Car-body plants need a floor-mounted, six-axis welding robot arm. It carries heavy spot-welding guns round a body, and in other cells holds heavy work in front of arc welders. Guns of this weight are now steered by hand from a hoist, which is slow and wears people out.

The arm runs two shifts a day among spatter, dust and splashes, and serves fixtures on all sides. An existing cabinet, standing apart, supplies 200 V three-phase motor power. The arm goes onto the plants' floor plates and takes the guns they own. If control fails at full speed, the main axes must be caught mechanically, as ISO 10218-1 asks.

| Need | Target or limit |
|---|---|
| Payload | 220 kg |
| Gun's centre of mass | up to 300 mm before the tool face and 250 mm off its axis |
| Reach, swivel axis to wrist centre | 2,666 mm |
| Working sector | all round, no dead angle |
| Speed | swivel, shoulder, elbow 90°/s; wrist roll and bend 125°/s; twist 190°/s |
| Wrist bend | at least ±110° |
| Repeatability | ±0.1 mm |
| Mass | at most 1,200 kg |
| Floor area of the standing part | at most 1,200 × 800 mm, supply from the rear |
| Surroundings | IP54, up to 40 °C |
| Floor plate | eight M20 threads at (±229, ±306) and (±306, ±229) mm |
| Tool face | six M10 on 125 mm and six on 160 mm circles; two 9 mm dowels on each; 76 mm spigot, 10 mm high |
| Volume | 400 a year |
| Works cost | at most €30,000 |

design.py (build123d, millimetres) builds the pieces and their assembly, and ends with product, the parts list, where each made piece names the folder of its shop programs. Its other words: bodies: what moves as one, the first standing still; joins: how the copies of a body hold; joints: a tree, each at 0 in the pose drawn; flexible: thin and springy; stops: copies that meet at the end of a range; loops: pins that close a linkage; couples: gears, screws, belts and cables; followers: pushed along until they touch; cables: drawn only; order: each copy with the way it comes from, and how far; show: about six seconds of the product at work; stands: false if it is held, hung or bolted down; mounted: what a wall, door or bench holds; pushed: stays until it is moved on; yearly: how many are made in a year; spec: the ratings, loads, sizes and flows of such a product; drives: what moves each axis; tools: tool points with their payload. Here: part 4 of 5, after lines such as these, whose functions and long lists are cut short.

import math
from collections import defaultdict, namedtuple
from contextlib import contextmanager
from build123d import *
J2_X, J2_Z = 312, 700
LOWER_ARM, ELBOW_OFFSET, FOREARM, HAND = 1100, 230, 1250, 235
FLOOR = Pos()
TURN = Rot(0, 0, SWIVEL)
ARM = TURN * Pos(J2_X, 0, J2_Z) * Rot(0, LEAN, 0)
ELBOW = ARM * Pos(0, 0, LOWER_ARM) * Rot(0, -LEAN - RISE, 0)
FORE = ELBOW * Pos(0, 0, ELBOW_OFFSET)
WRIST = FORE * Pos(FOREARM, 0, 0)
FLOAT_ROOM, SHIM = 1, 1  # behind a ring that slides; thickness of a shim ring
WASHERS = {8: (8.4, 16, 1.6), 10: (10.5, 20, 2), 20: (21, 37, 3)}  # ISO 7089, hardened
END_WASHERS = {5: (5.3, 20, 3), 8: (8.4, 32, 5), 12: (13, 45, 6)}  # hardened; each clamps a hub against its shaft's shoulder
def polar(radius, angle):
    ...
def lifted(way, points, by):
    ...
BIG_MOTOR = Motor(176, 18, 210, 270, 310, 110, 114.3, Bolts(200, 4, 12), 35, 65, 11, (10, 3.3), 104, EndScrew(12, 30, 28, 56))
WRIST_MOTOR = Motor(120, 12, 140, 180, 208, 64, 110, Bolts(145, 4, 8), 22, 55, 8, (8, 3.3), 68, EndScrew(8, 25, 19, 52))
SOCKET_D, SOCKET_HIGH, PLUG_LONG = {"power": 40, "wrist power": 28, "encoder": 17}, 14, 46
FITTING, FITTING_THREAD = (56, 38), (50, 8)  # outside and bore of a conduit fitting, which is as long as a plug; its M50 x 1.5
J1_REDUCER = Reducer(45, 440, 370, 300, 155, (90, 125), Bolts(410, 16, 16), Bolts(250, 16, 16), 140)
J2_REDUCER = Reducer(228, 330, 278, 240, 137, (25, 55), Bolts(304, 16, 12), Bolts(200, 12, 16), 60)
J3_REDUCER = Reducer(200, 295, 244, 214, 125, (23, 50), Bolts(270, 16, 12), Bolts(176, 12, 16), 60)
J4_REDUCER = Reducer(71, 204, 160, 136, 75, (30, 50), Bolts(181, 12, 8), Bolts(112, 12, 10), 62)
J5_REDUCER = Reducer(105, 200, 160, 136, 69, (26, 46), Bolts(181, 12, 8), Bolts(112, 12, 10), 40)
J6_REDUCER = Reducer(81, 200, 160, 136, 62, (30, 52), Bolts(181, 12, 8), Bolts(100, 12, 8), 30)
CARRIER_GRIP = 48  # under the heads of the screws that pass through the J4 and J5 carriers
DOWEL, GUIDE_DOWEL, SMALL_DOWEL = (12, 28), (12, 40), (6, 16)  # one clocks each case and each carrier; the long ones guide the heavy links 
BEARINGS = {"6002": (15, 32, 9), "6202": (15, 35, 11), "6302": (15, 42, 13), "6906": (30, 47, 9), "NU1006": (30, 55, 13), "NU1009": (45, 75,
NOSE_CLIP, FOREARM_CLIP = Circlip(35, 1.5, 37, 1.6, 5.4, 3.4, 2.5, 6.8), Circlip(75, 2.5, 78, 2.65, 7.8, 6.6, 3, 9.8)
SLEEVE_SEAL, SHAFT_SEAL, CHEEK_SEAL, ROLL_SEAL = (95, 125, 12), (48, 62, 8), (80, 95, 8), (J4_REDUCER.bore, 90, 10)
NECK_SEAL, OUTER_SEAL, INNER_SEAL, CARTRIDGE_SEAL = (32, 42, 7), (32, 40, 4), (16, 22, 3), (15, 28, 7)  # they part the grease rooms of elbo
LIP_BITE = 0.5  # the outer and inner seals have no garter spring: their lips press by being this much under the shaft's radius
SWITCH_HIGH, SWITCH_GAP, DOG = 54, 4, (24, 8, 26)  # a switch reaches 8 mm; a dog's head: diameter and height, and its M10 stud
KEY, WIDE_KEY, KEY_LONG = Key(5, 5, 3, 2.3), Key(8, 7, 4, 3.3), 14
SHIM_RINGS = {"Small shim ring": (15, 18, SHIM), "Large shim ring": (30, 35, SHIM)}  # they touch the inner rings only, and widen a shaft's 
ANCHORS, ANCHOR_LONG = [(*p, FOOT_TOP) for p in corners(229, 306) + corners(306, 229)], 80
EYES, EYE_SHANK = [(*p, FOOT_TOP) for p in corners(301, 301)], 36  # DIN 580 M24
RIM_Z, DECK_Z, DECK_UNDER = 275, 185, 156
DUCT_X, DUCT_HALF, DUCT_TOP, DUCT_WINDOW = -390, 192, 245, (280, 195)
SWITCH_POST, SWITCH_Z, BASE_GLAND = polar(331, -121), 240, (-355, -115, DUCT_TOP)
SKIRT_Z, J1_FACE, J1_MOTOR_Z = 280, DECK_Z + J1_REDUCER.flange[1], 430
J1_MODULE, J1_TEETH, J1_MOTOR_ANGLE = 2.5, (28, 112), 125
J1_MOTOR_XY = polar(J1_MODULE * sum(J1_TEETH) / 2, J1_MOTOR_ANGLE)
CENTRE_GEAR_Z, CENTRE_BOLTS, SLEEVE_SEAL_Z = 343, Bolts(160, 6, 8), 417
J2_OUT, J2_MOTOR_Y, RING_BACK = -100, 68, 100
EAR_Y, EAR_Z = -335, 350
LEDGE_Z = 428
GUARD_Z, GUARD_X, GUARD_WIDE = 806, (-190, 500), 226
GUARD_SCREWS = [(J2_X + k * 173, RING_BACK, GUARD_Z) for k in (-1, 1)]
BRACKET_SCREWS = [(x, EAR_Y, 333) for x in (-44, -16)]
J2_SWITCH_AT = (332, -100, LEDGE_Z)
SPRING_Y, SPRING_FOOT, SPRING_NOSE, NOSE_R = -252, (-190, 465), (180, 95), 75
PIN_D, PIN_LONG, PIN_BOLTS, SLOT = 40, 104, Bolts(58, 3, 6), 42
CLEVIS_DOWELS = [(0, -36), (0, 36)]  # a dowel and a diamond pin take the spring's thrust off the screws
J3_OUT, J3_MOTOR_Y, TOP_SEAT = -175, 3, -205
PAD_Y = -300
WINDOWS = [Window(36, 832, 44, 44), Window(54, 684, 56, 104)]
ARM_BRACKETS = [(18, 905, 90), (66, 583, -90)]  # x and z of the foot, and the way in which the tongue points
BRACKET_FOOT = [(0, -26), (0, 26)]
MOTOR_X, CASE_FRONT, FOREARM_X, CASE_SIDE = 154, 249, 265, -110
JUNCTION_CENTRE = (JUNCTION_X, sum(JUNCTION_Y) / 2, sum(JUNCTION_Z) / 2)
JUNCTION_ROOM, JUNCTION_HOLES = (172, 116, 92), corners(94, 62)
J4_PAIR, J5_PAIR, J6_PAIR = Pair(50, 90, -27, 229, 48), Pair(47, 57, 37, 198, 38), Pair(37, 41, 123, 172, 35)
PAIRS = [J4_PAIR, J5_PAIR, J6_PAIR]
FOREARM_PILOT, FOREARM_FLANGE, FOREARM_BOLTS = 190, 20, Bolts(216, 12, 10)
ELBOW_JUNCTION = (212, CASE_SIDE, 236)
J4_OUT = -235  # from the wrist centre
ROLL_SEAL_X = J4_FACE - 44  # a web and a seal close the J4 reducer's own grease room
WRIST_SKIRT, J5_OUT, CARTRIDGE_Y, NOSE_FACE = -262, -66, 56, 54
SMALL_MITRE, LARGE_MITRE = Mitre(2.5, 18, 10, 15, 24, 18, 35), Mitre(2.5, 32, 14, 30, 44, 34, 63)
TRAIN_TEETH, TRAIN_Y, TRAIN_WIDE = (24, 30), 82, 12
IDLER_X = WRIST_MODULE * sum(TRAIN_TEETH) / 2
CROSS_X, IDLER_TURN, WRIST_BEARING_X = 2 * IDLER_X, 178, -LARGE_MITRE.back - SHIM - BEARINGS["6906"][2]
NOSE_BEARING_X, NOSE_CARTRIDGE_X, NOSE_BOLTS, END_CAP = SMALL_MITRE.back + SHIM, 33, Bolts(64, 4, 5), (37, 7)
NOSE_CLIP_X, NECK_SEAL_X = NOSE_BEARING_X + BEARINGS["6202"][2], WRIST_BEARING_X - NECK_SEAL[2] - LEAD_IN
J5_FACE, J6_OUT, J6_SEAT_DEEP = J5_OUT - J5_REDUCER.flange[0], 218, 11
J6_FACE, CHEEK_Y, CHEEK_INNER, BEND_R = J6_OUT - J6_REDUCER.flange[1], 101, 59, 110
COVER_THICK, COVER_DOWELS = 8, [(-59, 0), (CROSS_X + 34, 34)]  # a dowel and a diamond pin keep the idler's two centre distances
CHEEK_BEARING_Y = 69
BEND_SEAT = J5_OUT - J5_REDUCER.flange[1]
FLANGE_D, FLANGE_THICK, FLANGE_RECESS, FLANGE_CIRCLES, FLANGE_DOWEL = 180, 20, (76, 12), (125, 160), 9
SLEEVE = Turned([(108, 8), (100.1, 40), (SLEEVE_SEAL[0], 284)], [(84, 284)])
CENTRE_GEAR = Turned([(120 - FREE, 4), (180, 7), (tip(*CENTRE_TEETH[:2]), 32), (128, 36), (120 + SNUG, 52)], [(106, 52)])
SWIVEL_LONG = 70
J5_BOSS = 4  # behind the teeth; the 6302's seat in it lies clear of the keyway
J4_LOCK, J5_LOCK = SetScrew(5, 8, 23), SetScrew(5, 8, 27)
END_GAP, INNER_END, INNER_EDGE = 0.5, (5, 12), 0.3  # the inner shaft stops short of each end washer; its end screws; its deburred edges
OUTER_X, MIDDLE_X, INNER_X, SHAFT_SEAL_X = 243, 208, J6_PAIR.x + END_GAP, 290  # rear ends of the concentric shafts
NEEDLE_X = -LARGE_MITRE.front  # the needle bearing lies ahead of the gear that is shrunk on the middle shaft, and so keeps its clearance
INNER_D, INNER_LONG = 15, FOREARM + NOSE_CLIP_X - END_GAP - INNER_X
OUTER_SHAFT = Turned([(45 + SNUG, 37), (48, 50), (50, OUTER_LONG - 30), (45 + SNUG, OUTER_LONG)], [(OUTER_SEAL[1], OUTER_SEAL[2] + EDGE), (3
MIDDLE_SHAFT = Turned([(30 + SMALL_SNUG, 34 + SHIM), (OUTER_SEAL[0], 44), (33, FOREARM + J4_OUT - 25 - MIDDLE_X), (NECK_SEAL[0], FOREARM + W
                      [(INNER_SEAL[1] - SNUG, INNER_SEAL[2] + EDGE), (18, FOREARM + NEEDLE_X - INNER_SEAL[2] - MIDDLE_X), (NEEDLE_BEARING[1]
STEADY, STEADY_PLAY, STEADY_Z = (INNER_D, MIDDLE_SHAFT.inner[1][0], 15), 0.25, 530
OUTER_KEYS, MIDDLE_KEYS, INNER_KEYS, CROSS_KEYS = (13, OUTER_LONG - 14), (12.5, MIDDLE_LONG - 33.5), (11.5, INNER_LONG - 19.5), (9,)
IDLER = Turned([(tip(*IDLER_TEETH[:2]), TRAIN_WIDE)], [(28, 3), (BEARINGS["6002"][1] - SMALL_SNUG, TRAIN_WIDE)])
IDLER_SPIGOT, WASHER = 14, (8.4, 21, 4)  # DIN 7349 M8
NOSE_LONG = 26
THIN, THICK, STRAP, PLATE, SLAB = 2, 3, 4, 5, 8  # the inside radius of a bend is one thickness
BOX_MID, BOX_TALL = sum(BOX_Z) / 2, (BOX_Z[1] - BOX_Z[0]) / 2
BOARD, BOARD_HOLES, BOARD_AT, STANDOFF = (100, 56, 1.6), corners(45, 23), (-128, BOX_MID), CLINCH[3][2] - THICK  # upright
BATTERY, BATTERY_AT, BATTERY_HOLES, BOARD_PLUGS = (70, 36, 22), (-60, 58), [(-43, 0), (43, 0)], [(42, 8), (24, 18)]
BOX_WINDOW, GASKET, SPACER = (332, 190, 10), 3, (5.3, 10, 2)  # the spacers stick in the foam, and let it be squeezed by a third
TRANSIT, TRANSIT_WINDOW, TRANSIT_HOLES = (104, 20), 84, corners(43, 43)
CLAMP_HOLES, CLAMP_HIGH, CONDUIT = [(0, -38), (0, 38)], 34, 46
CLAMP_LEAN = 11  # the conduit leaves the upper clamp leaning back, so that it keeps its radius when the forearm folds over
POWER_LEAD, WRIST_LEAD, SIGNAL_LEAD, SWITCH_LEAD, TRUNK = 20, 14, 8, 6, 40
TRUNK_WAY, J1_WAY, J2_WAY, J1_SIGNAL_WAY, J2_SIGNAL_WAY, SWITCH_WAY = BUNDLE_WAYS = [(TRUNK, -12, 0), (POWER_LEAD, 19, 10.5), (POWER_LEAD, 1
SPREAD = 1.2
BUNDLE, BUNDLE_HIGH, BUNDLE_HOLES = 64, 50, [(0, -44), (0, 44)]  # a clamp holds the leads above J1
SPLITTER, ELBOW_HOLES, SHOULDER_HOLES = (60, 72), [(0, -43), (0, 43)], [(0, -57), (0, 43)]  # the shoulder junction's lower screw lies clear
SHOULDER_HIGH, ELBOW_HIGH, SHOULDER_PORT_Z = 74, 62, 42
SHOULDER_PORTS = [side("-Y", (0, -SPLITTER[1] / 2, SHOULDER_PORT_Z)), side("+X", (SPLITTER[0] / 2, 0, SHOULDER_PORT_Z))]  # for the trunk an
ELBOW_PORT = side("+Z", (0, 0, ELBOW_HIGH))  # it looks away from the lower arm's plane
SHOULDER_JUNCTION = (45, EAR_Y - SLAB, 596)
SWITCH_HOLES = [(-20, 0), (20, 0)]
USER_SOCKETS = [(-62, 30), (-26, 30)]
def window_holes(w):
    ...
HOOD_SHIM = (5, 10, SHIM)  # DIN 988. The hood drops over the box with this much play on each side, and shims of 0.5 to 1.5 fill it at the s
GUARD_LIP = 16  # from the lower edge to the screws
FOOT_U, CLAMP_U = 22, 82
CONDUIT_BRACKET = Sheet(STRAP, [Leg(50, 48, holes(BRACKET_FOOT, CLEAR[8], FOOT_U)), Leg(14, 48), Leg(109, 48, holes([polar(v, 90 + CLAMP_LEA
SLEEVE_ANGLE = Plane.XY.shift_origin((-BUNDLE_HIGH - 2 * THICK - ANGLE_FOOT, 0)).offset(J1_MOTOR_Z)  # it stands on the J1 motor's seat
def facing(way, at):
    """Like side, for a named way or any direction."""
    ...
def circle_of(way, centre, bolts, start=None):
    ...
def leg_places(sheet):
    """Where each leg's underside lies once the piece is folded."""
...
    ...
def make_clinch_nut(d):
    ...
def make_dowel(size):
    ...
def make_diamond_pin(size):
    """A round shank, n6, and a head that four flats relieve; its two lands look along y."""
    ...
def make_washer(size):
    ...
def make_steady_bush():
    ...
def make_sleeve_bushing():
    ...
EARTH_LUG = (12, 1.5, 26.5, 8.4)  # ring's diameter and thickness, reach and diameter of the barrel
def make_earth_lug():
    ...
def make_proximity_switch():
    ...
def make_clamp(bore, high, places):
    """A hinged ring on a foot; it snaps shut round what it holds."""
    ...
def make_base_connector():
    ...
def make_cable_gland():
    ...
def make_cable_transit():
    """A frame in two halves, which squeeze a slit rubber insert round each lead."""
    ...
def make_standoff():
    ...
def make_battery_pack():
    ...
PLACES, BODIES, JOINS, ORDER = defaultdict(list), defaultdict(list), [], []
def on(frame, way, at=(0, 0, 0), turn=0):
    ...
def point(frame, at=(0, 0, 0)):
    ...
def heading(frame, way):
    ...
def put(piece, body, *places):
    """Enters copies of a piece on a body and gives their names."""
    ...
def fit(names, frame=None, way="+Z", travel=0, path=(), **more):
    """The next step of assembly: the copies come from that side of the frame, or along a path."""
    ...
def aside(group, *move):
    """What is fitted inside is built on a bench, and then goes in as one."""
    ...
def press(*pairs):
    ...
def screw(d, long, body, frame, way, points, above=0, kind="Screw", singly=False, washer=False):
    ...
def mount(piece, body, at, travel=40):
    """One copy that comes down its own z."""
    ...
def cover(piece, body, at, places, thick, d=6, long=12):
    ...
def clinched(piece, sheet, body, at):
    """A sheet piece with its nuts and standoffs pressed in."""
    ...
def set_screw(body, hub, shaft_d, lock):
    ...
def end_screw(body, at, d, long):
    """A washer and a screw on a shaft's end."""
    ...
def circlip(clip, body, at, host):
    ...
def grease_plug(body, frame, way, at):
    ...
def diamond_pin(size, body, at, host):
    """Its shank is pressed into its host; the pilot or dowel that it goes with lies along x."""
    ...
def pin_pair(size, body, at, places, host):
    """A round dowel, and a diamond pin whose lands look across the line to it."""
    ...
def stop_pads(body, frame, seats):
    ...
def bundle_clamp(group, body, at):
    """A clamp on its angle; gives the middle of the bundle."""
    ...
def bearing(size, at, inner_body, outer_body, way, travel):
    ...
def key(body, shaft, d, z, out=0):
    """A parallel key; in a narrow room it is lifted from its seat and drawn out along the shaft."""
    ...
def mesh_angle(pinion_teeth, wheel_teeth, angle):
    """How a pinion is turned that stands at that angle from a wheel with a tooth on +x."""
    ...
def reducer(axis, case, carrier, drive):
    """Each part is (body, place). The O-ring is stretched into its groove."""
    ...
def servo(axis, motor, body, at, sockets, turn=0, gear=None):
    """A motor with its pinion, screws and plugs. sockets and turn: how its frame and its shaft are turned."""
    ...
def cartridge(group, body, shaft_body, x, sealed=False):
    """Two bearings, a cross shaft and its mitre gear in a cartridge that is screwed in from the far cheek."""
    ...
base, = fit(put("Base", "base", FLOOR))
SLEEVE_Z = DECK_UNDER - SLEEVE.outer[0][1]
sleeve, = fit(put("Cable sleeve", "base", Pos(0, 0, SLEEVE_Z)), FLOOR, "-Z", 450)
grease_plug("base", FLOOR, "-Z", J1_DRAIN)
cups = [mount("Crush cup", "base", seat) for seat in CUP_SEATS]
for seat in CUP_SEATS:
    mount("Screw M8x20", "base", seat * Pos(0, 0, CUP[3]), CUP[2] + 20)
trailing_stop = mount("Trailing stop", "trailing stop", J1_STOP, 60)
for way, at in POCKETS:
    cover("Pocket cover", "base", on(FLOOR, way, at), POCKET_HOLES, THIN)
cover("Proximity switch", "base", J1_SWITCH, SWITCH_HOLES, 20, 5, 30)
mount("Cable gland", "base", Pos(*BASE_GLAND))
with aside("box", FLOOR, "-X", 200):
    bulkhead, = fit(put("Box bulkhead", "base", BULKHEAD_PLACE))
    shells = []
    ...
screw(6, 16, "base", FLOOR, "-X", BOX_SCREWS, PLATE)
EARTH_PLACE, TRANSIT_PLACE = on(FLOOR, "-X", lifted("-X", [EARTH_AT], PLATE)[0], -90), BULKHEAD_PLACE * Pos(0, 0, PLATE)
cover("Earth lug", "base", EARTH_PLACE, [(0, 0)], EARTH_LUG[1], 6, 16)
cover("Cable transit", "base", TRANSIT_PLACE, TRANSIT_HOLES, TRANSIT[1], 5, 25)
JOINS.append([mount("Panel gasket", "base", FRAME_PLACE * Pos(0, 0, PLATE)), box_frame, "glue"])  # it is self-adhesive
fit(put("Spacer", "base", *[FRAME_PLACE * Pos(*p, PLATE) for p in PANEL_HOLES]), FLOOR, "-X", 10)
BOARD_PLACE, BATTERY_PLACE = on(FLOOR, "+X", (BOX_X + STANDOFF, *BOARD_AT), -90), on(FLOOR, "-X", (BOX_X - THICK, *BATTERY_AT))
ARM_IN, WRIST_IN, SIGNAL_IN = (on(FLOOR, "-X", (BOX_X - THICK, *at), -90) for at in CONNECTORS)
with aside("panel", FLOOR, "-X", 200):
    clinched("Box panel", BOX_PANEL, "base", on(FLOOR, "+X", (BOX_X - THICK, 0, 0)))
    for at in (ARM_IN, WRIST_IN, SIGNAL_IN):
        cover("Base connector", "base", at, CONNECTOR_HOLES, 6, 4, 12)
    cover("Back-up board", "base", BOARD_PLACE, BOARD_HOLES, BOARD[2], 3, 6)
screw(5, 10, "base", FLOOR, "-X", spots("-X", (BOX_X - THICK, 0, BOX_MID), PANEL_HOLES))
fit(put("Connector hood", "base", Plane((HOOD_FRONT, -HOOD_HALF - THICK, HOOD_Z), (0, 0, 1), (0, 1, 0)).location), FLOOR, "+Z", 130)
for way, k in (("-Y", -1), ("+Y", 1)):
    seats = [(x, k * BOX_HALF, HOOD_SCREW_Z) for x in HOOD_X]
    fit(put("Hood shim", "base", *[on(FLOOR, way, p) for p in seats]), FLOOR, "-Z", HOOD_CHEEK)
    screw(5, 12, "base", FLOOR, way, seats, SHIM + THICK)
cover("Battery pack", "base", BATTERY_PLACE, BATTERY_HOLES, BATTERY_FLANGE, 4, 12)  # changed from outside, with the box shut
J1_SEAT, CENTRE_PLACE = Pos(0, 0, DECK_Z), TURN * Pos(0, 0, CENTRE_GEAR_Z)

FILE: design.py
with aside("turning body", FLOOR, "+Z", 280):
    turning_body, = fit(put("Turning body", "turning body", TURN))
    seal, = fit(put("Sleeve seal", "turning body", on(TURN, "-Z", (0, 0, SLEEVE_SEAL_Z))), TURN, "-Z", 150)
    inner, outer = bearing("6824", CENTRE_PLACE * Pos(0, 0, CENTRE_GEAR.outer[-2][1]), "J1 input", "turning body", "-Z", 130)
    with aside("J1 reducer", TURN, "-Z", 130):
        j1 = reducer("J1", ("turning body", TURN * J1_SEAT), ("base", J1_SEAT), ("J1 input", TURN * J1_SEAT))
        centre_gear = mount("Centre gear", "J1 input", CENTRE_PLACE)
        screw(8, 35, "J1 input", CENTRE_PLACE, "+Z", CENTRE_SCREWS)
    mount("Switch dog", "turning body", on(TURN, "-Z", (*SWITCH_POST, SWITCH_Z + SWITCH_HIGH + SWITCH_GAP)), 20)
    press((seal, turning_body), (outer, turning_body), (inner, centre_gear))
    screw(16, 55, "turning body", TURN, "-Z", circle_of("-Z", (0, 0, DECK_Z + J1_REDUCER.flange[0]), J1_REDUCER.case))
screw(16, 50, "base", FLOOR, "-Z", BASE_BOLTS)
for way, z in (("-Z", SLEEVE_Z), ("+Z", SLEEVE_Z + SLEEVE.outer[-1][1])):
    press((mount("Sleeve bushing", "base", on(FLOOR, way, (0, 0, z)), 20), sleeve))
SLEEVE_CLAMP = bundle_clamp("sleeve clamp", "turning body", TURN * SLEEVE_ANGLE.location)
m1 = servo("J1", BIG_MOTOR, "turning body", on(TURN, "-Z", (*J1_MOTOR_XY, J1_MOTOR_Z)), -90, -mesh_angle(*J1_TEETH, J1_MOTOR_ANGLE),
           ("Swivel pinion", Pos(0, 0, BIG_MOTOR.shoulder + SWIVEL_LONG) * Rot(180, 0, 0)))
for at in (on(TURN, "+Z", J1_NIPPLE), on(TURN, "+Y", J2_NIPPLE)):
    mount("Grease nipple", "turning body", at, 10)
grease_plug("turning body", TURN, *J1_VENT)
stop_pads("turning body", TURN, J2_SEATS)
J2_SWITCH = on(TURN, "+Z", J2_SWITCH_AT)
cover("Proximity switch", "turning body", J2_SWITCH, SWITCH_HOLES, 20, 5, 30)
CLEVIS_PLACE = on(TURN, "+Z", CLEVIS_AT)
pin_pair(DOWEL, "turning body", CLEVIS_PLACE, CLEVIS_DOWELS, turning_body)
mount("Spring clevis", "turning body", CLEVIS_PLACE)
screw(12, 45, "turning body", CLEVIS_PLACE, "+Z", CLEVIS_SCREWS, kind="Painted screw")

# ---------------------------------------------------------------- J2: the case stands in the turning body, the carrier swings the arm
J2_SEAT = on(TURN, "+Y", (J2_X, J2_OUT, J2_Z))
with aside("J2 reducer", TURN, "-Y", 200):
    j2 = reducer("J2", ("turning body", J2_SEAT), ("lower arm", on(ARM, "+Y", (0, J2_OUT, 0))), ("J2 rotor", J2_SEAT))
screw(12, 50, "turning body", J2_SEAT, "-Z", circle_of("-Z", (0, 0, J2_REDUCER.flange[0]), J2_REDUCER.case))
m2 = servo("J2", BIG_MOTOR, "turning body", on(TURN, "-Y", (J2_X, J2_MOTOR_Y, J2_Z)), 90)
fit(put("Motor guard", "turning body", TURN * Plane((0, RING_BACK, GUARD_Z - GUARD_LIP), (0, 0, 1), (0, 1, 0)).location), TURN, "+Z", 150)
screw(8, 20, "turning body", TURN, "+Y", GUARD_SCREWS, PLATE)
fit(put("Lower arm", "lower arm", ARM), ARM, "-Y", 150)
screw(16, 55, "lower arm", ARM, "-Y", HUB_BOLTS, kind="Painted screw")
for at in (HUB_PLUG, TOP_PLUG):
    grease_plug("lower arm", ARM, "-Y", at)
DOG_REACH = math.hypot(J2_SWITCH_AT[0] - J2_X, LEDGE_Z + SWITCH_HIGH - J2_Z) - SWITCH_GAP
for way, at in J2_DOGS:
    mount("Switch dog", "lower arm", ARM * facing(way, at).offset(DOG_REACH - math.hypot(at[0], at[2])).location, 25)

# ---------------------------------------------------------------- elbow, forearm and wrist are built on a bench
J3_SEAT, J4_SEAT, J6_SEAT = on(ELBOW, "+Y", (0, J3_OUT, 0)), on(WRIST, "-X", (J4_OUT, 0, 0)), on(WRIST, "-X", (J6_OUT, 0, 0))
J5_SEAT, HALF_TOOTH = on(WRIST, "-Y", (0, J5_OUT, 0)), Rot(0, 0, 180 / LARGE_MITRE.teeth)
OUTER_PLACE, MIDDLE_PLACE, INNER_PLACE = (on(FORE, "+X", (x, 0, 0)) for x in (OUTER_X, MIDDLE_X, INNER_X))
COVER_PLACE, JUNCTION_PLACE = on(WRIST, "+Y", (0, CHEEK_Y, 0)), on(ELBOW, "+X", JUNCTION_CENTRE)
IDLER_PLACE = on(WRIST, "+Y", (IDLER_X, TRAIN_Y, 0), IDLER_TURN)

with aside("upper arm", ARM, "+Y", 200):
    elbow_housing, = fit(put("Elbow housing", "elbow", ELBOW))
    stop_pads("elbow", ELBOW, J3_SEATS)
    diamond_pin(SMALL_DOWEL, "elbow", on(FORE, "+X", dowel_spot("+X", (FOREARM_X, 0, 0), FOREARM_BOLTS)), elbow_housing)
    with aside("J3 reducer", ELBOW, "-Y", 200):
        j3 = reducer("J3", ("elbow", J3_SEAT), ("lower arm", on(ARM, "+Y", (0, J3_OUT, LOWER_ARM))), ("J3 rotor", J3_SEAT))
    screw(12, 50, "elbow", J3_SEAT, "-Z", circle_of("-Z", (0, 0, J3_REDUCER.flange[0]), J3_REDUCER.case))
    with aside("forearm", FORE, "+X", 130):
        wrist_body, = fit(put("Wrist body", "wrist", WRIST))
        press((mount("Neck seal", "wrist", on(WRIST, "+X", (NECK_SEAL_X, 0, 0)), 160), wrist_body))
        inner, outer = bearing("6906", on(WRIST, "+X", (WRIST_BEARING_X, 0, 0)), "middle shaft", "wrist", "+Z", 160)
        with aside("J4 reducer", WRIST, "-X", 60):
            j4 = reducer("J4", ("elbow", J4_SEAT), ("wrist", J4_SEAT), ("outer shaft", J4_SEAT))
            press((mount("Neck seal", "outer shaft", on(J4_SEAT, "-Z", (0, 0, INPUT_SUNK + NECK_SEAL[2]))), j4.input))
        screw(10, 60, "wrist", J4_SEAT, "+Z", circle_of("+Z", (0, 0, CARRIER_GRIP), J4_REDUCER.out))
        grease_plug("wrist", WRIST, *J4_DRAIN)
        for way, at in J5_BUFFERS:
            mount("Buffer", "wrist", on(WRIST, way, at), 12)
        # Gears and inner rings are warmed and slid up to their shoulders, so that no pressing force passes through the balls.
        with aside("middle shaft", FORE, "-X", 300):
            middle_shaft, = fit(put("Middle shaft", "middle shaft", MIDDLE_PLACE))
            needle_place = on(WRIST, "+X", (NEEDLE_X, 0, 0))
            seal = mount("Inner seal", "middle shaft", needle_place * Pos(0, 0, -INNER_SEAL[2]), 20)
            needle_cup, _ = fit(put("Needle bearing cup", "middle shaft", needle_place) + put("Needle bearing needles", "middle shaft", needle_place), needle_place, "+Z", 20)
        press((seal, middle_shaft), (needle_cup, middle_shaft))
        fit(put("Large shim ring", "middle shaft", on(WRIST, "-X", (-LARGE_MITRE.back, 0, 0))), FORE, "+X", 150)
        key("middle shaft", MIDDLE_PLACE, LARGE_MITRE.bore, MIDDLE_KEYS[1], 150)
        bend_mitre, = fit(put("Large mitre gear", "middle shaft", on(WRIST, "-X")), FORE, path=[(42, 0, 0), (0, -120, 0)])  # through the J5 reducer's pilot
        press((outer, wrist_body), (inner, middle_shaft), (bend_mitre, middle_shaft))
        with aside("inner shaft", FORE, "-X", 1150):
            inner_shaft, = fit(put("Inner shaft", "inner shaft", INNER_PLACE))
            fit(put("Steady bush", "inner shaft", INNER_PLACE * Pos(0, 0, STEADY_Z)), in_place="wound")
        key("inner shaft", INNER_PLACE, INNER_D, INNER_KEYS[1], 60)
        twist_mitre = mount("Small mitre gear", "inner shaft", on(WRIST, "+X"), 70)
        mount("Small shim ring", "inner shaft", on(WRIST, "+X", (SMALL_MITRE.back, 0, 0)))
        NOSE_PLACE, NOSE_CLIP_PLACE = (on(WRIST, "+X", (x, 0, 0)) for x in (NOSE_CARTRIDGE_X, NOSE_CLIP_X))
        nose_cartridge = mount("Nose cartridge", "wrist", NOSE_PLACE)
        screw(NOSE_BOLTS.d, 12, "wrist", NOSE_PLACE, "+Z", NOSE_SCREWS)
        inner, _ = bearing("6202", on(WRIST, "+X", (NOSE_BEARING_X, 0, 0)), "inner shaft", "wrist", "+Z", 30)
        circlip(NOSE_CLIP, "wrist", NOSE_CLIP_PLACE, nose_cartridge)
        press((twist_mitre, inner_shaft), (inner, inner_shaft))
        with aside("outer shaft", FORE, "-X", 820):
            outer_shaft, = fit(put("Outer shaft", "outer shaft", OUTER_PLACE))
            key("outer shaft", OUTER_PLACE, OUTER_SHAFT.outer[0][0], OUTER_KEYS[1])
        press((outer_shaft, j4.input), (mount("Outer seal", "outer shaft", on(OUTER_PLACE, "-Z", (0, 0, OUTER_SHAFT.inner[0][1])), 90), outer_shaft))
        press((mount("Inner seal", "middle shaft", on(MIDDLE_PLACE, "-Z", (0, 0, MIDDLE_SHAFT.inner[0][1])), 50), middle_shaft))

        # the forearm slides over the three shafts, and their wheels are keyed on behind it
        with aside("forearm tube", FORE, "-X", 820):
            forearm, = fit(put("Forearm", "elbow", FORE))
            seal = mount("Shaft seal", "elbow", on(FORE, "-X", (SHAFT_SEAL_X, 0, 0)))
            roll_seal = mount("Roll seal", "elbow", on(FORE, "+X", (ROLL_SEAL_X, 0, 0)), 60)
            mount("Grease nipple", "elbow", on(FORE, "+Y", J4_NIPPLE), 10)
            inner, outer = bearing("NU1009", on(FORE, "-X", (BEARING_FLOOR, 0, 0)), "outer shaft", "elbow", "+Z", 25)
            circlip(FOREARM_CLIP, "elbow", on(FORE, "-X", (FOREARM_CLIP_X, 0, 0)), forearm)
        press((seal, forearm), (roll_seal, forearm), (inner, outer_shaft), (outer, forearm))
        screw(8, 60, "elbow", FORE, "-X", COLLAR_SCREWS, kind="Painted screw", singly=True, washer=True)
        J4_WHEEL_PLACE, J5_WHEEL_PLACE, J6_WHEEL_PLACE = (on(FORE, "+X", (x, 0, 0)) for x in (J4_PAIR.x, J5_PAIR.x - J5_BOSS, J6_PAIR.x))
        key("outer shaft", OUTER_PLACE, OUTER_SHAFT.outer[0][0], OUTER_KEYS[0], -100)
        roll_wheel, = fit(put("Roll wheel", "outer shaft", J4_WHEEL_PLACE), FORE, "-X", 100)
        set_screw("outer shaft", J4_WHEEL_PLACE, OUTER_SHAFT.outer[0][0], J4_LOCK)
        mount("Large shim ring", "middle shaft", on(J4_WHEEL_PLACE, "-Z", (0, 0, BEARINGS["NU1006"][2] + SHIM)), 80)
        inner, outer = bearing("NU1006", J4_WHEEL_PLACE, "middle shaft", "outer shaft", "-Z", 80)
        press((roll_wheel, outer_shaft), (inner, middle_shaft), (outer, roll_wheel))
        mount("Large shim ring", "middle shaft", on(J4_WHEEL_PLACE, "-Z"), 70)
        key("middle shaft", MIDDLE_PLACE, MIDDLE_SHAFT.outer[0][0], MIDDLE_KEYS[0])
        bend_wheel, = fit(put("Bend wheel", "middle shaft", J5_WHEEL_PLACE), FORE, "-X", 70)
        set_screw("middle shaft", J5_WHEEL_PLACE, MIDDLE_SHAFT.outer[0][0], J5_LOCK)
        mount("Small shim ring", "inner shaft", on(J5_WHEEL_PLACE, "-Z", (0, 0, BEARINGS["6302"][2] + SHIM)), 55)
        inner, outer = bearing("6302", J5_WHEEL_PLACE, "inner shaft", "middle shaft", "-Z", 50)
        key("inner shaft", INNER_PLACE, INNER_D, INNER_KEYS[0])
        twist_wheel, = fit(put("Twist wheel", "inner shaft", J6_WHEEL_PLACE), FORE, "-X", 40)
        end_screw("inner shaft", on(J6_WHEEL_PLACE, "-Z"), *INNER_END)
        press((bend_wheel, middle_shaft), (inner, inner_shaft), (twist_wheel, inner_shaft))
        # Until here the nose has stayed open, so that an anvil backs the inner shaft's end.
        end_screw("inner shaft", NOSE_CLIP_PLACE, *INNER_END)
        press((mount("End cap", "wrist", NOSE_PLACE * Pos(0, 0, NOSE_LONG - END_CAP[1])), nose_cartridge))

        # J5: the carrier stands on the wrist body, the case tilts; the far cheek runs on a bearing of its own
        tilting_housing, = fit(put("Tilting housing", "hand", WRIST), WRIST, "+X", 220)
        seal = mount("Cheek seal", "hand", on(WRIST, "+Y", (0, CHEEK_BEARING_Y - CHEEK_SEAL[2], 0)), 50)
        inner, outer = bearing("6816", on(WRIST, "+Y", (0, CHEEK_BEARING_Y, 0)), "wrist", "hand", "+Z", 45)
        with aside("J5 reducer", WRIST, "-Y", 90):
            j5 = reducer("J5", ("hand", J5_SEAT), ("wrist", J5_SEAT), ("J5 input", J5_SEAT * HALF_TOOTH))
            key("J5 input", J5_SEAT * HALF_TOOTH, LARGE_MITRE.bore, J5_KEY_Z)
            j5_mitre, = fit(put("Large mitre gear", "J5 input", on(WRIST, "-Y") * HALF_TOOTH), WRIST, "+Y", 30)
        screw(10, 60, "wrist", J5_SEAT, "+Z", circle_of("+Z", (0, 0, CARRIER_GRIP), J5_REDUCER.out))
        _, first_shaft, first_mitre = cartridge("first cartridge", "wrist", "first cross shaft", 0)  # it centres the far cheek before the case is screwed fast
        BEND_PLACE = on(WRIST, "-Y", (0, BEND_SEAT, 0))
        mount("Bend cover", "hand", BEND_PLACE, 55)
        screw(8, 50, "hand", BEND_PLACE, "+Z", BEND_SCREWS, kind="Painted screw", washer=True)
        grease_plug("hand", BEND_PLACE, "+Z", BEND_DRAIN)
        mount("Grease nipple", "hand", WRIST * facing(*J6_NIPPLE).location, 10)
        press((seal, tilting_housing), (outer, tilting_housing), (j5_mitre, j5.input))

        # J6: over three spur gears in the far cheek and a last mitre pair
        with aside("J6 reducer", WRIST, "+X", 70):
            j6 = reducer("J6", ("hand", J6_SEAT), ("flange", J6_SEAT), ("J6 input", J6_SEAT))
            key("J6 input", J6_SEAT, SMALL_MITRE.bore, J6_KEY_Z)
            j6_mitre, = fit(put("Small mitre gear", "J6 input", on(WRIST, "+X", (CROSS_X, 0, 0))), WRIST, "-X", 25)
        screw(8, 40, "hand", J6_SEAT, "-Z", circle_of("-Z", (0, 0, J6_REDUCER.flange[0]), J6_REDUCER.case), kind="Painted screw")
        _, second_shaft, second_mitre = cartridge("second cartridge", "hand", "second cross shaft", CROSS_X, sealed=True)
        pin_pair(SMALL_DOWEL, "hand", COVER_PLACE, COVER_DOWELS, tilting_housing)
        with aside("gear cover", WRIST, "+Y", 40):
            fit(put("Gear cover", "hand", COVER_PLACE))
            idler_pin, = fit(put("Idler pin", "hand", IDLER_PLACE * Pos(0, 0, IDLER.inner[0][1])), WRIST, "-Y", 15)
            cover("Thick washer", "hand", COVER_PLACE * Pos(IDLER_X, 0, COVER_THICK), [(0, 0)], WASHER[2], 8, 16)
            with aside("idler", WRIST, "-Y", 15):  # it is pressed onto the pin by its bearing's inner ring, through the idler's bore
                idler, = fit(put("Idler", "idler", IDLER_PLACE))
                inner, outer = bearing("6002", IDLER_PLACE * Pos(0, 0, IDLER.inner[0][1]), "hand", "idler", "+Z", 15)
        press((j6_mitre, j6.input), (inner, idler_pin), (outer, idler))
        screw(5, 20, "hand", COVER_PLACE, "+Z", COVER_TOP, kind="Painted screw")
        mount("Grease nipple", "hand", COVER_PLACE * Pos(*COVER_NIPPLE), 10)
        FLANGE_PLACE = on(WRIST, "+X", (HAND - FLANGE_THICK, 0, 0))
        flange = mount("Tool flange", "flange", FLANGE_PLACE)
        screw(8, 20, "flange", FLANGE_PLACE, "+Z", FLANGE_SCREWS)
        grease_plug("flange", FLANGE_PLACE, "+Z", J6_DRAIN)
    screw(10, 40, "elbow", ELBOW, "+X", FOREARM_SCREWS, FOREARM_FLANGE, "Painted screw", singly=True, washer=True)
    m4, m5, m6 = (servo(axis, WRIST_MOTOR, "elbow", on(ELBOW, "+X", at), sockets, mesh_angle(pair.pinion, pair.wheel, pair.angle), (gear, Pos(0, 0, WRIST_MOTOR.shoulder)))
                  for axis, pair, at, sockets, gear in zip(("J4", "J5", "J6"), PAIRS, WRIST_MOTORS, (0, 0, 270), ("Roll pinion", "Bend pinion", "Twist pinion")))
    m3 = servo("J3", BIG_MOTOR, "elbow", on(ELBOW, "-Y", (0, J3_MOTOR_Y, 0)), 180)
    cover("Junction cover", "elbow", JUNCTION_PLACE, JUNCTION_HOLES, PLATE, 6, 16)
    for at in USER_SOCKETS:
        mount("User socket", "elbow", JUNCTION_PLACE * Pos(*at, PLATE), 15)
    mount("Cable gland", "elbow", on(ELBOW, "-Z", BOX_GLAND), 15)
    cover("Elbow junction", "elbow", on(ELBOW, "-Y", ELBOW_JUNCTION), ELBOW_HOLES, 8, 6, 16)
    for way, at in (("-Y", ELBOW_NIPPLE), ("+Y", J3_NIPPLE)):
        mount("Grease nipple", "elbow", on(ELBOW, way, at), 10)
    grease_plug("elbow", ELBOW, "-Y", ELBOW_DRAIN)
screw(16, 55, "lower arm", ARM, "-Y", TOP_BOLTS, kind="Painted screw")

# ---------------------------------------------------------------- gas spring, fitted empty and then charged: its rod goes into the nose, then its foot swings down into the clevis
FOOT_PIN, NOSE_PIN = TURN * Pos(SPRING_FOOT[0], SPRING_Y, SPRING_FOOT[1]), ARM * Pos(SPRING_NOSE[0], SPRING_Y, SPRING_NOSE[1])
SPRING_WAY = (FOOT_PIN.inverse() * NOSE_PIN).position
SPRING = FOOT_PIN * Rot(0, math.degrees(math.atan2(SPRING_WAY.X, SPRING_WAY.Z)), 0)
fit(put("Gas spring cylinder", "spring cylinder", SPRING) + put("Gas spring rod", "spring rod", SPRING * Pos(0, 0, SPRING_FITTED)), ARM, path=[(-150, 0, 0), (0, -250, 0)],
    turn={"at": point(NOSE_PIN), "axis": heading(ARM, "+Y"), "angle": 14})
for body, frame in (("turning body", FOOT_PIN), ("lower arm", NOSE_PIN)):
    at = on(frame, "-Y", (0, PIN_LONG / 2, 0))
    mount("Spring pin", body, at, PIN_LONG + 10)
    screw(6, 20, body, at, "+Z", PIN_SCREWS, kind="Painted screw")

# ---------------------------------------------------------------- covers, and what carries the harness
for piece, w in zip(("Round cover", "Long cover"), WINDOWS):
    cover(piece, "lower arm", on(ARM, "-Y", (w.x, PAD_Y, w.z)), window_holes(w), THIN)
CLAMPS = []
for x, z, angle in ARM_BRACKETS:
    foot = on(ARM, "-Y", (x, PAD_Y, z), angle)
    with aside(f"bracket {len(CLAMPS) + 1}", foot, "+Z", 40):
        clinched("Conduit bracket", CONDUIT_BRACKET, "lower arm", foot * Pos(-FOOT_U, 0))
    screw(8, 16, "lower arm", foot, "+Z", [(*p, STRAP) for p in BRACKET_FOOT])
    CLAMPS.append(foot * Pos(-FOOT_U, 0) * leg_places(CONDUIT_BRACKET)[-1] * Pos(CLAMP_U, 0, STRAP) * Rot(0, 0, CLAMP_LEAN))
    cover("Conduit clamp", "lower arm", CLAMPS[-1], CLAMP_HOLES, 8, 6, 16)
mount("Harness bracket", "turning body", on(TURN, "-Y", (0, EAR_Y, 0)))
screw(8, 20, "turning body", TURN, "-Y", BRACKET_SCREWS, SLAB)
cover("Harness junction", "turning body", on(TURN, "-Y", SHOULDER_JUNCTION), SHOULDER_HOLES, 8, 6, 16)
TRUNK_END, CONDUIT_START = (on(TURN, "-Y", SHOULDER_JUNCTION) * at.location for at in SHOULDER_PORTS)
CONDUIT_END = on(ELBOW, "-Y", ELBOW_JUNCTION) * ELBOW_PORT.location
for body, at in (("turning body", TRUNK_END), ("turning body", CONDUIT_START), ("elbow", CONDUIT_END)):
    mount("Conduit fitting", body, at, FITTING_THREAD[1] + 4)
for at in EYES:
    mount("Lifting eye", "base", on(FLOOR, "+Z", at, math.degrees(math.atan2(at[1], at[0]))))
for at in ANCHORS:
    mount("Washer M20", "base", Pos(*at), ANCHOR_LONG + 5)
anchors = [mount("Floor anchor", "base", Pos(*at), ANCHOR_LONG + 5) for at in lifted("+Z", ANCHORS, WASHERS[20][2])]


# ================================================================ cables
def cable(d, *runs, finish="black rubber"):
    """Each run is (body, frame, points); at each point the cable follows the circle through it and its two neighbours."""
    stops = [(body, Vector(point(frame, p))) for body, frame, points in runs for p in points]
    legs = [(b - a) / (b - a).length ** 2 for (_, a), (_, b) in zip(stops, stops[1:])]
    ways = [(a + b).normalized() for a, b in zip(legs[:1] + legs, legs + legs[-1:])]
    return {"d": d, "finish": finish, "through": [[body, [round(v, 2) for v in p], [round(v, 4) for v in way]] for (body, p), way in zip(stops, ways)]}


def into(body, plug, straight=12):
    return body, plug, [(0, 0, PLUG_LONG + straight), (0, 0, PLUG_LONG)]


def in_transit(way, x):
    _, y, aside_by = way
    return x, SPREAD * y, BOX_MID - SPREAD * aside_by


def to_the_transit(connector, pin, way):
    """From the back of a base connector, in an S, through the transit."""
    start, end = point(connector, (pin, 0, -16)), in_transit(way, DUCT_X - PLATE - TRANSIT[1])
    s_bend = [(0, 0), (0.02, 0), (0.25, 0.12), (0.5, 0.5), (0.75, 0.88), (0.98, 1), (1, 1)]
    return [tuple(a + share * (b - a) for a, b, share in zip(start, end, (along, across, across))) for along, across in s_bend] + [in_transit(way, DUCT_X - PLATE)]


def up_the_sleeve(connector, pin, way):
    """Down the duct and up through the clamp; J1's turn spreads over the 800 between transit and clamp."""
    (_, y, aside_by), z1 = way, point(SLEEVE_CLAMP)[2]
    dip = [(x, 1.1 * y, z - 1.15 * aside_by) for x, z in ((-330, 121), (-240, 78))]
    turn_up = [(polar(SLEEVE_BEND + aside_by, a)[0] - SLEEVE_BEND, y, SLEEVE_Z + 18 + polar(SLEEVE_BEND + aside_by, a)[1]) for a in (-104, -100, -67, -33, -3, 0)]
    return ("base", FLOOR, [*to_the_transit(connector, pin, way), *dip, *turn_up, (aside_by, y, 230)]), ("turning body", TURN, [(aside_by, y, z1 - 70), (aside_by, y, z1 + 16), (aside_by, y, z1 + 18)])


def along_the_motors(start, z, *points):
    """Out of the elbow junction's back, then laced in one row close along the J6 motor, outside the sweep of the J3 stop's lug."""
    x, (y0, z0) = ELBOW_JUNCTION[0] - SPLITTER[0] / 2, start
    return "elbow", ELBOW, [(x, y0, z0), (x - 4, y0, z0), (x - 52, (y0 + 2 * ROW_Y) / 3 - 4, z0 + 0.36 * (z - z0)), (30, ROW_Y, z), (-10, ROW_Y, z), (-25, ROW_Y, z), *points]


def through_gland(way, at):
    return [lifted(way, [at], by)[0] for by in (30, 24, 0, -26)]


CONDUIT_Y = point(ARM.inverse() * CLAMPS[0], (0, 0, CLAMP_HIGH))[1]
SPLIT_X, SPLIT_Y, SPLIT_Z = SHOULDER_JUNCTION[0], SHOULDER_JUNCTION[1] - SHOULDER_PORT_Z, SHOULDER_JUNCTION[2]
SLEEVE_BEND, ROW_Y = 124, -111
SOCKET_BACKS = [JUNCTION_PLACE * Pos(*at, PLATE - 8) for at in USER_SOCKETS]
ROUND_THE_SPRING = (("turning body", TURN, [(-28, -22, 590), (-120, -64, 632), (-240, -138, 568), (-294, -224, 466), (-280, -316, 422), (-218, -370, 396), (-128, SPLIT_Y, 380), (-26, SPLIT_Y, 394), (34, SPLIT_Y, 456)]),
                    into("turning body", TRUNK_END))
CABLES = [
    cable(TRUNK, *up_the_sleeve(WRIST_IN, -22, TRUNK_WAY), *ROUND_THE_SPRING),
    # J3's cores and the signal cores enter the trunk's braided sleeve in the connector box.
    cable(POWER_LEAD, *up_the_sleeve(ARM_IN, -22, TRUNK_WAY), *ROUND_THE_SPRING), cable(16, *up_the_sleeve(SIGNAL_IN, -22, TRUNK_WAY), *ROUND_THE_SPRING),
    # The conduit stays outside the lower arm's plane until it turns in to the elbow junction's outer face, so that it clears the arm over all of J3's range.
    # Its free loop there is 708 long, since at three diameters' radius it needs 680 and 698 at the two ends of that range
    cable(CONDUIT, ("turning body", CONDUIT_START, [(0, 0, PLUG_LONG), (0, 0, PLUG_LONG + 20)]), ("turning body", TURN, [(239, -380, 619)]),
          ("lower arm", ARM, [(13, -376, 15), (71, -372, 149), (83, -364, 320)]), ("lower arm", CLAMPS[1], [(45, 0, CLAMP_HIGH), (0, 0, CLAMP_HIGH), (-45, 0, CLAMP_HIGH)]),
          ("lower arm", ARM, [(40, CONDUIT_Y, 670), (36, CONDUIT_Y, 860)]), ("lower arm", CLAMPS[0], [(-45, 0, CLAMP_HIGH), (0, 0, CLAMP_HIGH), (22, 0, CLAMP_HIGH)]),
          ("lower arm", ARM, [(4, -381, 1105), (3, -408, 1142), (9, -433, 1165), (11, -438, 1169), (28, -467, 1189), (57, -494, 1206), (104, -514, 1222)]),
          ("elbow", ELBOW, [(159, -512, 147), (236, -450, 181), (249, -365, 212), (241, -334, 222), (237, -323, 225), (227, -298, 230), (214, -252, 235)]), into("elbow", CONDUIT_END, 3)),
    cable(POWER_LEAD, *up_the_sleeve(ARM_IN, -46, J1_WAY), ("turning body", TURN, [(61, 35, 567), (69, 38, 568), (116, 112, 605), (101, 136, 645)]), into("turning body", m1.power)),
    cable(POWER_LEAD, *up_the_sleeve(ARM_IN, 20, J2_WAY), ("turning body", TURN, [(8, 60, 584), (40, 148, 606), (62, 244, 628), (86, 290, 671)]), into("turning body", m2.power)),
    cable(SIGNAL_LEAD, *up_the_sleeve(SIGNAL_IN, 26, J1_SIGNAL_WAY), ("turning body", TURN, [(-2, 28, 572), (56, 76, 634), (68, 120, 690)]), into("turning body", m1.encoder, 20)),
    cable(SIGNAL_LEAD, *up_the_sleeve(SIGNAL_IN, -50, J2_SIGNAL_WAY), ("turning body", TURN, [(45, 45, 546), (86, 158, 546), (128, 314, 610), (150, 348, 670)]), into("turning body", m2.encoder)),
    cable(WRIST_LEAD, along_the_motors((-120, 259), 294, (-84, -77, 304), (-138, -26, 326), (-144, 78, 338)), into("elbow", m5.power)),
    cable(SIGNAL_LEAD, along_the_motors((-132, 263), 306, (-92, -98, 312), (-150, -30, 300), (-158, 58, 294)), into("elbow", m5.encoder)),
    cable(WRIST_LEAD, along_the_motors((-120, 244), 279, (-112, -106, 280), (-146, -72, 277), (-131, -13, 275)), into("elbow", m6.power)),
    cable(SIGNAL_LEAD, along_the_motors((-132, 254), 315, (-94, -112, 326), (-146, -102, 324), (-158, -64, 304)), into("elbow", m6.encoder)),
    cable(WRIST_LEAD, along_the_motors((-120, 229), 264, (-82, -78, 258), (-146, -4, 236), (-156, 104, 216)), into("elbow", m4.power)),
    cable(SIGNAL_LEAD, along_the_motors((-132, 245), 324, (-96, -96, 300), (-176, -60, 270), (-178, 50, 196), (-164, 106, 170)), into("elbow", m4.encoder)),
    cable(POWER_LEAD, along_the_motors((-122, 211), 246, (-88, -78, 229), (-126, -15, 184), (-137, 67, 99), (-134, 159, -35), (-153, 196, -150), (-69, 238, -220), (-17, 245, -196)), into("elbow", m3.power, 6)),
    cable(SIGNAL_LEAD, along_the_motors((-132, 236), 333, (-108, -102, 320), (-182, -60, 250), (-166, 50, 120), (-142, 162, -18), (-102, 250, -124), (-40, 284, -164)), into("elbow", m3.encoder)),
    cable(SIGNAL_LEAD, along_the_motors((-132, 227), 342, (-126, -106, 342), (-202, -54, 262), (-172, 40, 116), (-134, 100, -50), (-50, 118, -126), (90, 122, -150), (186, 114, -128),
                                        *through_gland("-Z", BOX_GLAND), (204, 60, 30), (208, 4, 56)), ("elbow", SOCKET_BACKS[0], [(0, 0, -10), (0, 0, 0)])),
    cable(4, ("elbow", SOCKET_BACKS[0], [(0, 4, 0), (0, 4, -8), (18, 4, -26)]), ("elbow", SOCKET_BACKS[1], [(0, 4, -8), (0, 4, 0)])),
    cable(SWITCH_LEAD, ("turning body", J2_SWITCH, [(20, -15, 12), (22, -30, 12)]), ("turning body", TURN, [(392, -178, 432), (380, -250, 405), (290, -312, 420), (170, -352, 456), (92, -356, 496), (SPLIT_X + 22, -355, 545), (SPLIT_X + 22, -355, SPLIT_Z - SPLITTER[1] / 2)])),
    cable(SWITCH_LEAD, ("base", J1_SWITCH, [(-29, 0, 15), (-45, 0, 16)]),
          ("base", FLOOR, [(-290, -175, 280), (-328, -138, 304), *through_gland("+Z", BASE_GLAND), (-344, -92, 178), (-340, -46, 164), in_transit(SWITCH_WAY, DUCT_X + 16), *to_the_transit(SIGNAL_IN, 10, SWITCH_WAY)[::-1]])),
    *[cable(1.8, ("base", BATTERY_PLACE, [(-20, v, -BATTERY[2]), (-20, v, -36)]), ("base", BOARD_PLACE * Pos(v, 0), [(58, 28, 40), (*BOARD_PLUGS[0], 22), (*BOARD_PLUGS[0], BOARD[2])]), finish=colour)
      for v, colour in ((-1.25, "red plastic"), (1.25, "black plastic"))],
    cable(8, ("base", ARM_IN, [(48, 0, -16), (48, 0, -30), (50, 40, -90), (48, 92, -140)]), ("base", EARTH_PLACE, [(EARTH_LUG[2] + 8, 0, 5), (EARTH_LUG[2], 0, 4.3)]), finish="green plastic"),
    cable(5, ("base", BOARD_PLACE, [(*BOARD_PLUGS[1], BOARD[2]), (*BOARD_PLUGS[1], 16), (-4, 20, 52)]), ("base", SIGNAL_IN, [(16, -30, -66), (46, -4, -44), (48, 0, -22), (48, 0, -16)])),
]

if __name__ == "__main__":
    assembly = Compound(children=[
        PLACES["Base"][0] * make_base(),  # Base-1
        PLACES["Cable sleeve"][0] * make_cable_sleeve(),  # Cable sleeve-1
        PLACES["Trailing stop"][0] * make_trailing_stop(),  # Trailing stop-1
        *[at * piece for piece in [make_crush_cup()] for at in PLACES["Crush cup"]],  # Crush cup
        PLACES["Clamp angle"][0] * make_clamp_angle(),  # Clamp angle-1
        PLACES["Harness clamp"][0] * make_clamp(BUNDLE, BUNDLE_HIGH, BUNDLE_HOLES),  # Harness clamp-1
        *[at * piece for piece in [make_pocket_cover()] for at in PLACES["Pocket cover"]],  # Pocket cover
        *[at * piece for piece in [make_screw(6, 12)] for at in PLACES["Screw M6x12"]],  # Screw M6x12
        *[at * piece for piece in [make_proximity_switch()] for at in PLACES["Proximity switch"]],  # Proximity switch
        *[at * piece for piece in [make_screw(5, 30)] for at in PLACES["Screw M5x30"]],  # Screw M5x30
        *[at * piece for piece in [make_cable_gland()] for at in PLACES["Cable gland"]],  # Cable gland
        PLACES["Box bulkhead"][0] * make_box_bulkhead(),  # Box bulkhead-1
        *[at * piece for piece in [make_box_shell()] for at in PLACES["Box shell"]],  # Box shell
        PLACES["Box frame"][0] * make_box_frame(),  # Box frame-1
        PLACES["Cable transit"][0] * make_cable_transit(),  # Cable transit-1
        *[at * piece for piece in [make_screw(5, 25)] for at in PLACES["Screw M5x25"]],  # Screw M5x25
        PLACES["Panel gasket"][0] * make_panel_gasket(),  # Panel gasket-1
        *[at * piece for piece in [make_washer(SPACER)] for at in PLACES["Spacer"]],  # Spacer
        *[at * piece for piece in [make_clinch_nut(5)] for at in PLACES["Clinch nut M5"]],  # Clinch nut M5
        PLACES["Earth lug"][0] * make_earth_lug(),  # Earth lug-1
        PLACES["Box panel"][0] * make_box_panel(),  # Box panel-1
        *[at * piece for piece in [make_clinch_nut(4)] for at in PLACES["Clinch nut M4"]],  # Clinch nut M4
        *[at * piece for piece in [make_standoff()] for at in PLACES["Standoff"]],  # Standoff
        *[at * piece for piece in [make_base_connector()] for at in PLACES["Base connector"]],  # Base connector
        *[at * piece for piece in [make_screw(4, 12)] for at in PLACES["Screw M4x12"]],  # Screw M4x12
        PLACES["Back-up board"][0] * make_backup_board(),  # Back-up board-1
        *[at * piece for piece in [make_screw(3, 6)] for at in PLACES["Screw M3x6"]],  # Screw M3x6
        *[at * piece for piece in [make_screw(5, 10)] for at in PLACES["Screw M5x10"]],  # Screw M5x10
        PLACES["Connector hood"][0] * make_connector_hood(),  # Connector hood-1
        *[at * piece for piece in [make_washer(HOOD_SHIM)] for at in PLACES["Hood shim"]],  # Hood shim
        PLACES["Battery pack"][0] * make_battery_pack(),  # Battery pack-1
        PLACES["Turning body"][0] * make_turning_body(),  # Turning body-1
        PLACES["Sleeve seal"][0] * make_shaft_seal(SLEEVE_SEAL),  # Sleeve seal-1
        PLACES["Bearing 6824 inner ring"][0] * make_bearing_ring("6824", False),  # Bearing 6824 inner ring-1
        PLACES["Bearing 6824 outer ring"][0] * make_bearing_ring("6824", True),  # Bearing 6824 outer ring-1
        PLACES["J1 reducer case"][0] * make_reducer_case(J1_REDUCER),  # J1 reducer case-1
        PLACES["J1 reducer carrier"][0] * make_reducer_carrier(J1_REDUCER),  # J1 reducer carrier-1
        PLACES["J1 reducer input"][0] * make_reducer_input(J1_REDUCER),  # J1 reducer input-1
        PLACES["O-ring 370"][0] * make_o_ring(J1_REDUCER),  # O-ring 370-1
        PLACES["Centre gear"][0] * make_centre_gear(),  # Centre gear-1
        *[at * piece for piece in [make_screw(8, 35)] for at in PLACES["Screw M8x35"]],  # Screw M8x35
        *[at * piece for piece in [make_switch_dog()] for at in PLACES["Switch dog"]],  # Switch dog
        *[at * piece for piece in [make_screw(16, 55)] for at in PLACES["Screw M16x55"]],  # Screw M16x55
        *[at * piece for piece in [make_screw(16, 50)] for at in PLACES["Screw M16x50"]],  # Screw M16x50
        *[at * piece for piece in [make_sleeve_bushing()] for at in PLACES["Sleeve bushing"]],  # Sleeve bushing
        *[at * piece for piece in [make_motor_stator(BIG_MOTOR)] for at in PLACES["Large motor stator"]],  # Large motor stator
        *[at * piece for piece in [make_motor_rotor(BIG_MOTOR)] for at in PLACES["Large motor rotor"]],  # Large motor rotor
        *[at * piece for piece in [make_motor_brake(BIG_MOTOR)] for at in PLACES["Large motor brake"]],  # Large motor brake
        *[at * piece for piece in [make_motor_encoder(BIG_MOTOR)] for at in PLACES["Large motor encoder"]],  # Large motor encoder
        PLACES["Swivel pinion"][0] * make_swivel_pinion(),  # Swivel pinion-1
        *[at * piece for piece in [make_set_screw(5, 8)] for at in PLACES["Set screw M5x8"]],  # Set screw M5x8
        *[at * piece for piece in [make_screw(12, 35)] for at in PLACES["Screw M12x35"]],  # Screw M12x35
        *[at * piece for piece in [make_plug("power")] for at in PLACES["Power plug"]],  # Power plug
        *[at * piece for piece in [make_plug("wrist power")] for at in PLACES["Wrist power plug"]],  # Wrist power plug
        *[at * piece for piece in [make_conduit_fitting()] for at in PLACES["Conduit fitting"]],  # Conduit fitting
        *[at * piece for piece in [make_plug("encoder")] for at in PLACES["Encoder plug"]],  # Encoder plug
        *[at * piece for piece in [make_grease_nipple()] for at in PLACES["Grease nipple"]],  # Grease nipple
        *[at * piece for piece in [make_grease_plug()] for at in PLACES["Grease plug"]],  # Grease plug
        *[at * piece for piece in [make_stop_pad()] for at in PLACES["Stop pad"]],  # Stop pad
        *[at * piece for piece in [make_buffer()] for at in PLACES["Buffer"]],  # Buffer
        PLACES["Dowel"][0] * make_dowel(DOWEL),  # Dowel-1
        PLACES["Small dowel"][0] * make_dowel(SMALL_DOWEL),  # Small dowel-1
        *[at * piece for piece in [make_diamond_pin(DOWEL)] for at in PLACES["Diamond pin"]],  # Diamond pin
        *[at * piece for piece in [make_diamond_pin(GUIDE_DOWEL)] for at in PLACES["Long diamond pin"]],  # Long diamond pin
        *[at * piece for piece in [make_diamond_pin(SMALL_DOWEL)] for at in PLACES["Small diamond pin"]],  # Small diamond pin
        PLACES["Spring clevis"][0] * make_spring_clevis(),  # Spring clevis-1
        *[at * piece for piece in [make_screw(12, 45)] for at in PLACES["Painted screw M12x45"]],  # Painted screw M12x45
        PLACES["J2 reducer case"][0] * make_reducer_case(J2_REDUCER),  # J2 reducer case-1
        PLACES["J2 reducer carrier"][0] * make_reducer_carrier(J2_REDUCER),  # J2 reducer carrier-1
        PLACES["J2 reducer input"][0] * make_reducer_input(J2_REDUCER),  # J2 reducer input-1
        PLACES["O-ring 278"][0] * make_o_ring(J2_REDUCER),  # O-ring 278-1
        *[at * piece for piece in [make_screw(12, 50)] for at in PLACES["Screw M12x50"]],  # Screw M12x50
        PLACES["Motor guard"][0] * make_motor_guard(),  # Motor guard-1
        *[at * piece for piece in [make_screw(8, 20)] for at in PLACES["Screw M8x20"]],  # Screw M8x20
        PLACES["Lower arm"][0] * make_lower_arm(),  # Lower arm-1
        *[at * piece for piece in [make_screw(16, 55)] for at in PLACES["Painted screw M16x55"]],  # Painted screw M16x55
        PLACES["Elbow housing"][0] * make_elbow_housing(),  # Elbow housing-1
        PLACES["J3 reducer case"][0] * make_reducer_case(J3_REDUCER),  # J3 reducer case-1
        PLACES["J3 reducer carrier"][0] * make_reducer_carrier(J3_REDUCER),  # J3 reducer carrier-1
        PLACES["J3 reducer input"][0] * make_reducer_input(J3_REDUCER),  # J3 reducer input-1
        PLACES["O-ring 244"][0] * make_o_ring(J3_REDUCER),  # O-ring 244-1
        PLACES["Wrist body"][0] * make_wrist_body(),  # Wrist body-1
        PLACES["Bearing 6906 inner ring"][0] * make_bearing_ring("6906", False),  # Bearing 6906 inner ring-1
        PLACES["Bearing 6906 outer ring"][0] * make_bearing_ring("6906", True),  # Bearing 6906 outer ring-1
        PLACES["Bearing NU1006 inner ring"][0] * make_bearing_ring("NU1006", False),  # Bearing NU1006 inner ring-1
        PLACES["Bearing NU1006 outer ring"][0] * make_bearing_ring("NU1006", True),  # Bearing NU1006 outer ring-1
        PLACES["J4 reducer case"][0] * make_reducer_case(J4_REDUCER),  # J4 reducer case-1
        PLACES["J4 reducer carrier"][0] * make_reducer_carrier(J4_REDUCER),  # J4 reducer carrier-1
        PLACES["J4 reducer input"][0] * make_reducer_input(J4_REDUCER),  # J4 reducer input-1
        *[at * piece for piece in [make_o_ring(J4_REDUCER)] for at in PLACES["O-ring 160"]],  # O-ring 160
        *[at * piece for piece in [make_screw(10, 60)] for at in PLACES["Screw M10x60"]],  # Screw M10x60
        PLACES["Middle shaft"][0] * make_middle_shaft(),  # Middle shaft-1
        PLACES["Steady bush"][0] * make_steady_bush(),  # Steady bush-1
        PLACES["Needle bearing cup"][0] * make_needle_cup(),  # Needle bearing cup-1
        PLACES["Needle bearing needles"][0] * make_needle_needles(),  # Needle bearing needles-1
        *[at * piece for piece in [make_shaft_seal(NECK_SEAL)] for at in PLACES["Neck seal"]],  # Neck seal
        PLACES["Outer seal"][0] * make_shaft_seal(OUTER_SEAL, LIP_BITE),  # Outer seal-1
        *[at * piece for piece in [make_shaft_seal(INNER_SEAL, LIP_BITE)] for at in PLACES["Inner seal"]],  # Inner seal
        PLACES["Cartridge seal"][0] * make_shaft_seal(CARTRIDGE_SEAL),  # Cartridge seal-1
        PLACES["Nose cartridge"][0] * make_nose_cartridge(),  # Nose cartridge-1
        *[at * piece for piece in [make_screw(5, 12)] for at in PLACES["Screw M5x12"]],  # Screw M5x12
        PLACES["Bearing 6202 inner ring"][0] * make_bearing_ring("6202", False),  # Bearing 6202 inner ring-1
        PLACES["Bearing 6202 outer ring"][0] * make_bearing_ring("6202", True),  # Bearing 6202 outer ring-1
        PLACES["Bearing 6302 inner ring"][0] * make_bearing_ring("6302", False),  # Bearing 6302 inner ring-1
        PLACES["Bearing 6302 outer ring"][0] * make_bearing_ring("6302", True),  # Bearing 6302 outer ring-1
        PLACES["Circlip 35"][0] * make_circlip(NOSE_CLIP),  # Circlip 35-1
        PLACES["Circlip 75"][0] * make_circlip(FOREARM_CLIP),  # Circlip 75-1
        *[at * piece for piece in [make_washer(END_WASHERS[5])] for at in PLACES["End washer M5"]],  # End washer M5
        *[at * piece for piece in [make_washer(END_WASHERS[8])] for at in PLACES["End washer M8"]],  # End washer M8
        PLACES["End washer M12"][0] * make_washer(END_WASHERS[12]),  # End washer M12-1
        PLACES["Screw M12x30"][0] * make_screw(12, 30),  # Screw M12x30-1
        *[at * piece for piece in [make_parallel_key(KEY)] for at in PLACES["Parallel key"]],  # Parallel key
        *[at * piece for piece in [make_parallel_key(WIDE_KEY)] for at in PLACES["Wide parallel key"]],  # Wide parallel key
        *[at * piece for piece in [make_washer(SHIM_RINGS["Large shim ring"])] for at in PLACES["Large shim ring"]],  # Large shim ring
        *[at * piece for piece in [make_washer(SHIM_RINGS["Small shim ring"])] for at in PLACES["Small shim ring"]],  # Small shim ring
        *[at * piece for piece in [make_mitre_gear(LARGE_MITRE)] for at in PLACES["Large mitre gear"]],  # Large mitre gear
        PLACES["Inner shaft"][0] * make_inner_shaft(),  # Inner shaft-1
        *[at * piece for piece in [make_bearing_ring("6002", False)] for at in PLACES["Bearing 6002 inner ring"]],  # Bearing 6002 inner ring
        *[at * piece for piece in [make_bearing_ring("6002", True)] for at in PLACES["Bearing 6002 outer ring"]],  # Bearing 6002 outer ring
        *[at * piece for piece in [make_mitre_gear(SMALL_MITRE)] for at in PLACES["Small mitre gear"]],  # Small mitre gear
        PLACES["End cap"][0] * make_end_cap(),  # End cap-1
        PLACES["Outer shaft"][0] * make_outer_shaft(),  # Outer shaft-1
        PLACES["Tilting housing"][0] * make_tilting_housing(),  # Tilting housing-1
        PLACES["Cheek seal"][0] * make_shaft_seal(CHEEK_SEAL),  # Cheek seal-1
        PLACES["Bearing 6816 inner ring"][0] * make_bearing_ring("6816", False),  # Bearing 6816 inner ring-1
        PLACES["Bearing 6816 outer ring"][0] * make_bearing_ring("6816", True),  # Bearing 6816 outer ring-1
        PLACES["J5 reducer case"][0] * make_reducer_case(J5_REDUCER),  # J5 reducer case-1
        PLACES["J5 reducer carrier"][0] * make_reducer_carrier(J5_REDUCER),  # J5 reducer carrier-1
        PLACES["J5 reducer input"][0] * make_reducer_input(J5_REDUCER),  # J5 reducer input-1
        PLACES["Bend cover"][0] * make_bend_cover(),  # Bend cover-1
        *[at * piece for piece in [make_screw(8, 50)] for at in PLACES["Painted screw M8x50"]],  # Painted screw M8x50
        *[at * piece for piece in [make_bearing_cartridge()] for at in PLACES["Bearing cartridge"]],  # Bearing cartridge
        *[at * piece for piece in [make_cross_shaft()] for at in PLACES["Cross shaft"]],  # Cross shaft
        *[at * piece for piece in [make_screw(6, 25)] for at in PLACES["Screw M6x25"]],  # Screw M6x25
        PLACES["J6 reducer case"][0] * make_reducer_case(J6_REDUCER),  # J6 reducer case-1
        PLACES["J6 reducer carrier"][0] * make_reducer_carrier(J6_REDUCER),  # J6 reducer carrier-1
        PLACES["J6 reducer input"][0] * make_reducer_input(J6_REDUCER),  # J6 reducer input-1
        *[at * piece for piece in [make_screw(8, 40)] for at in PLACES["Painted screw M8x40"]],  # Painted screw M8x40
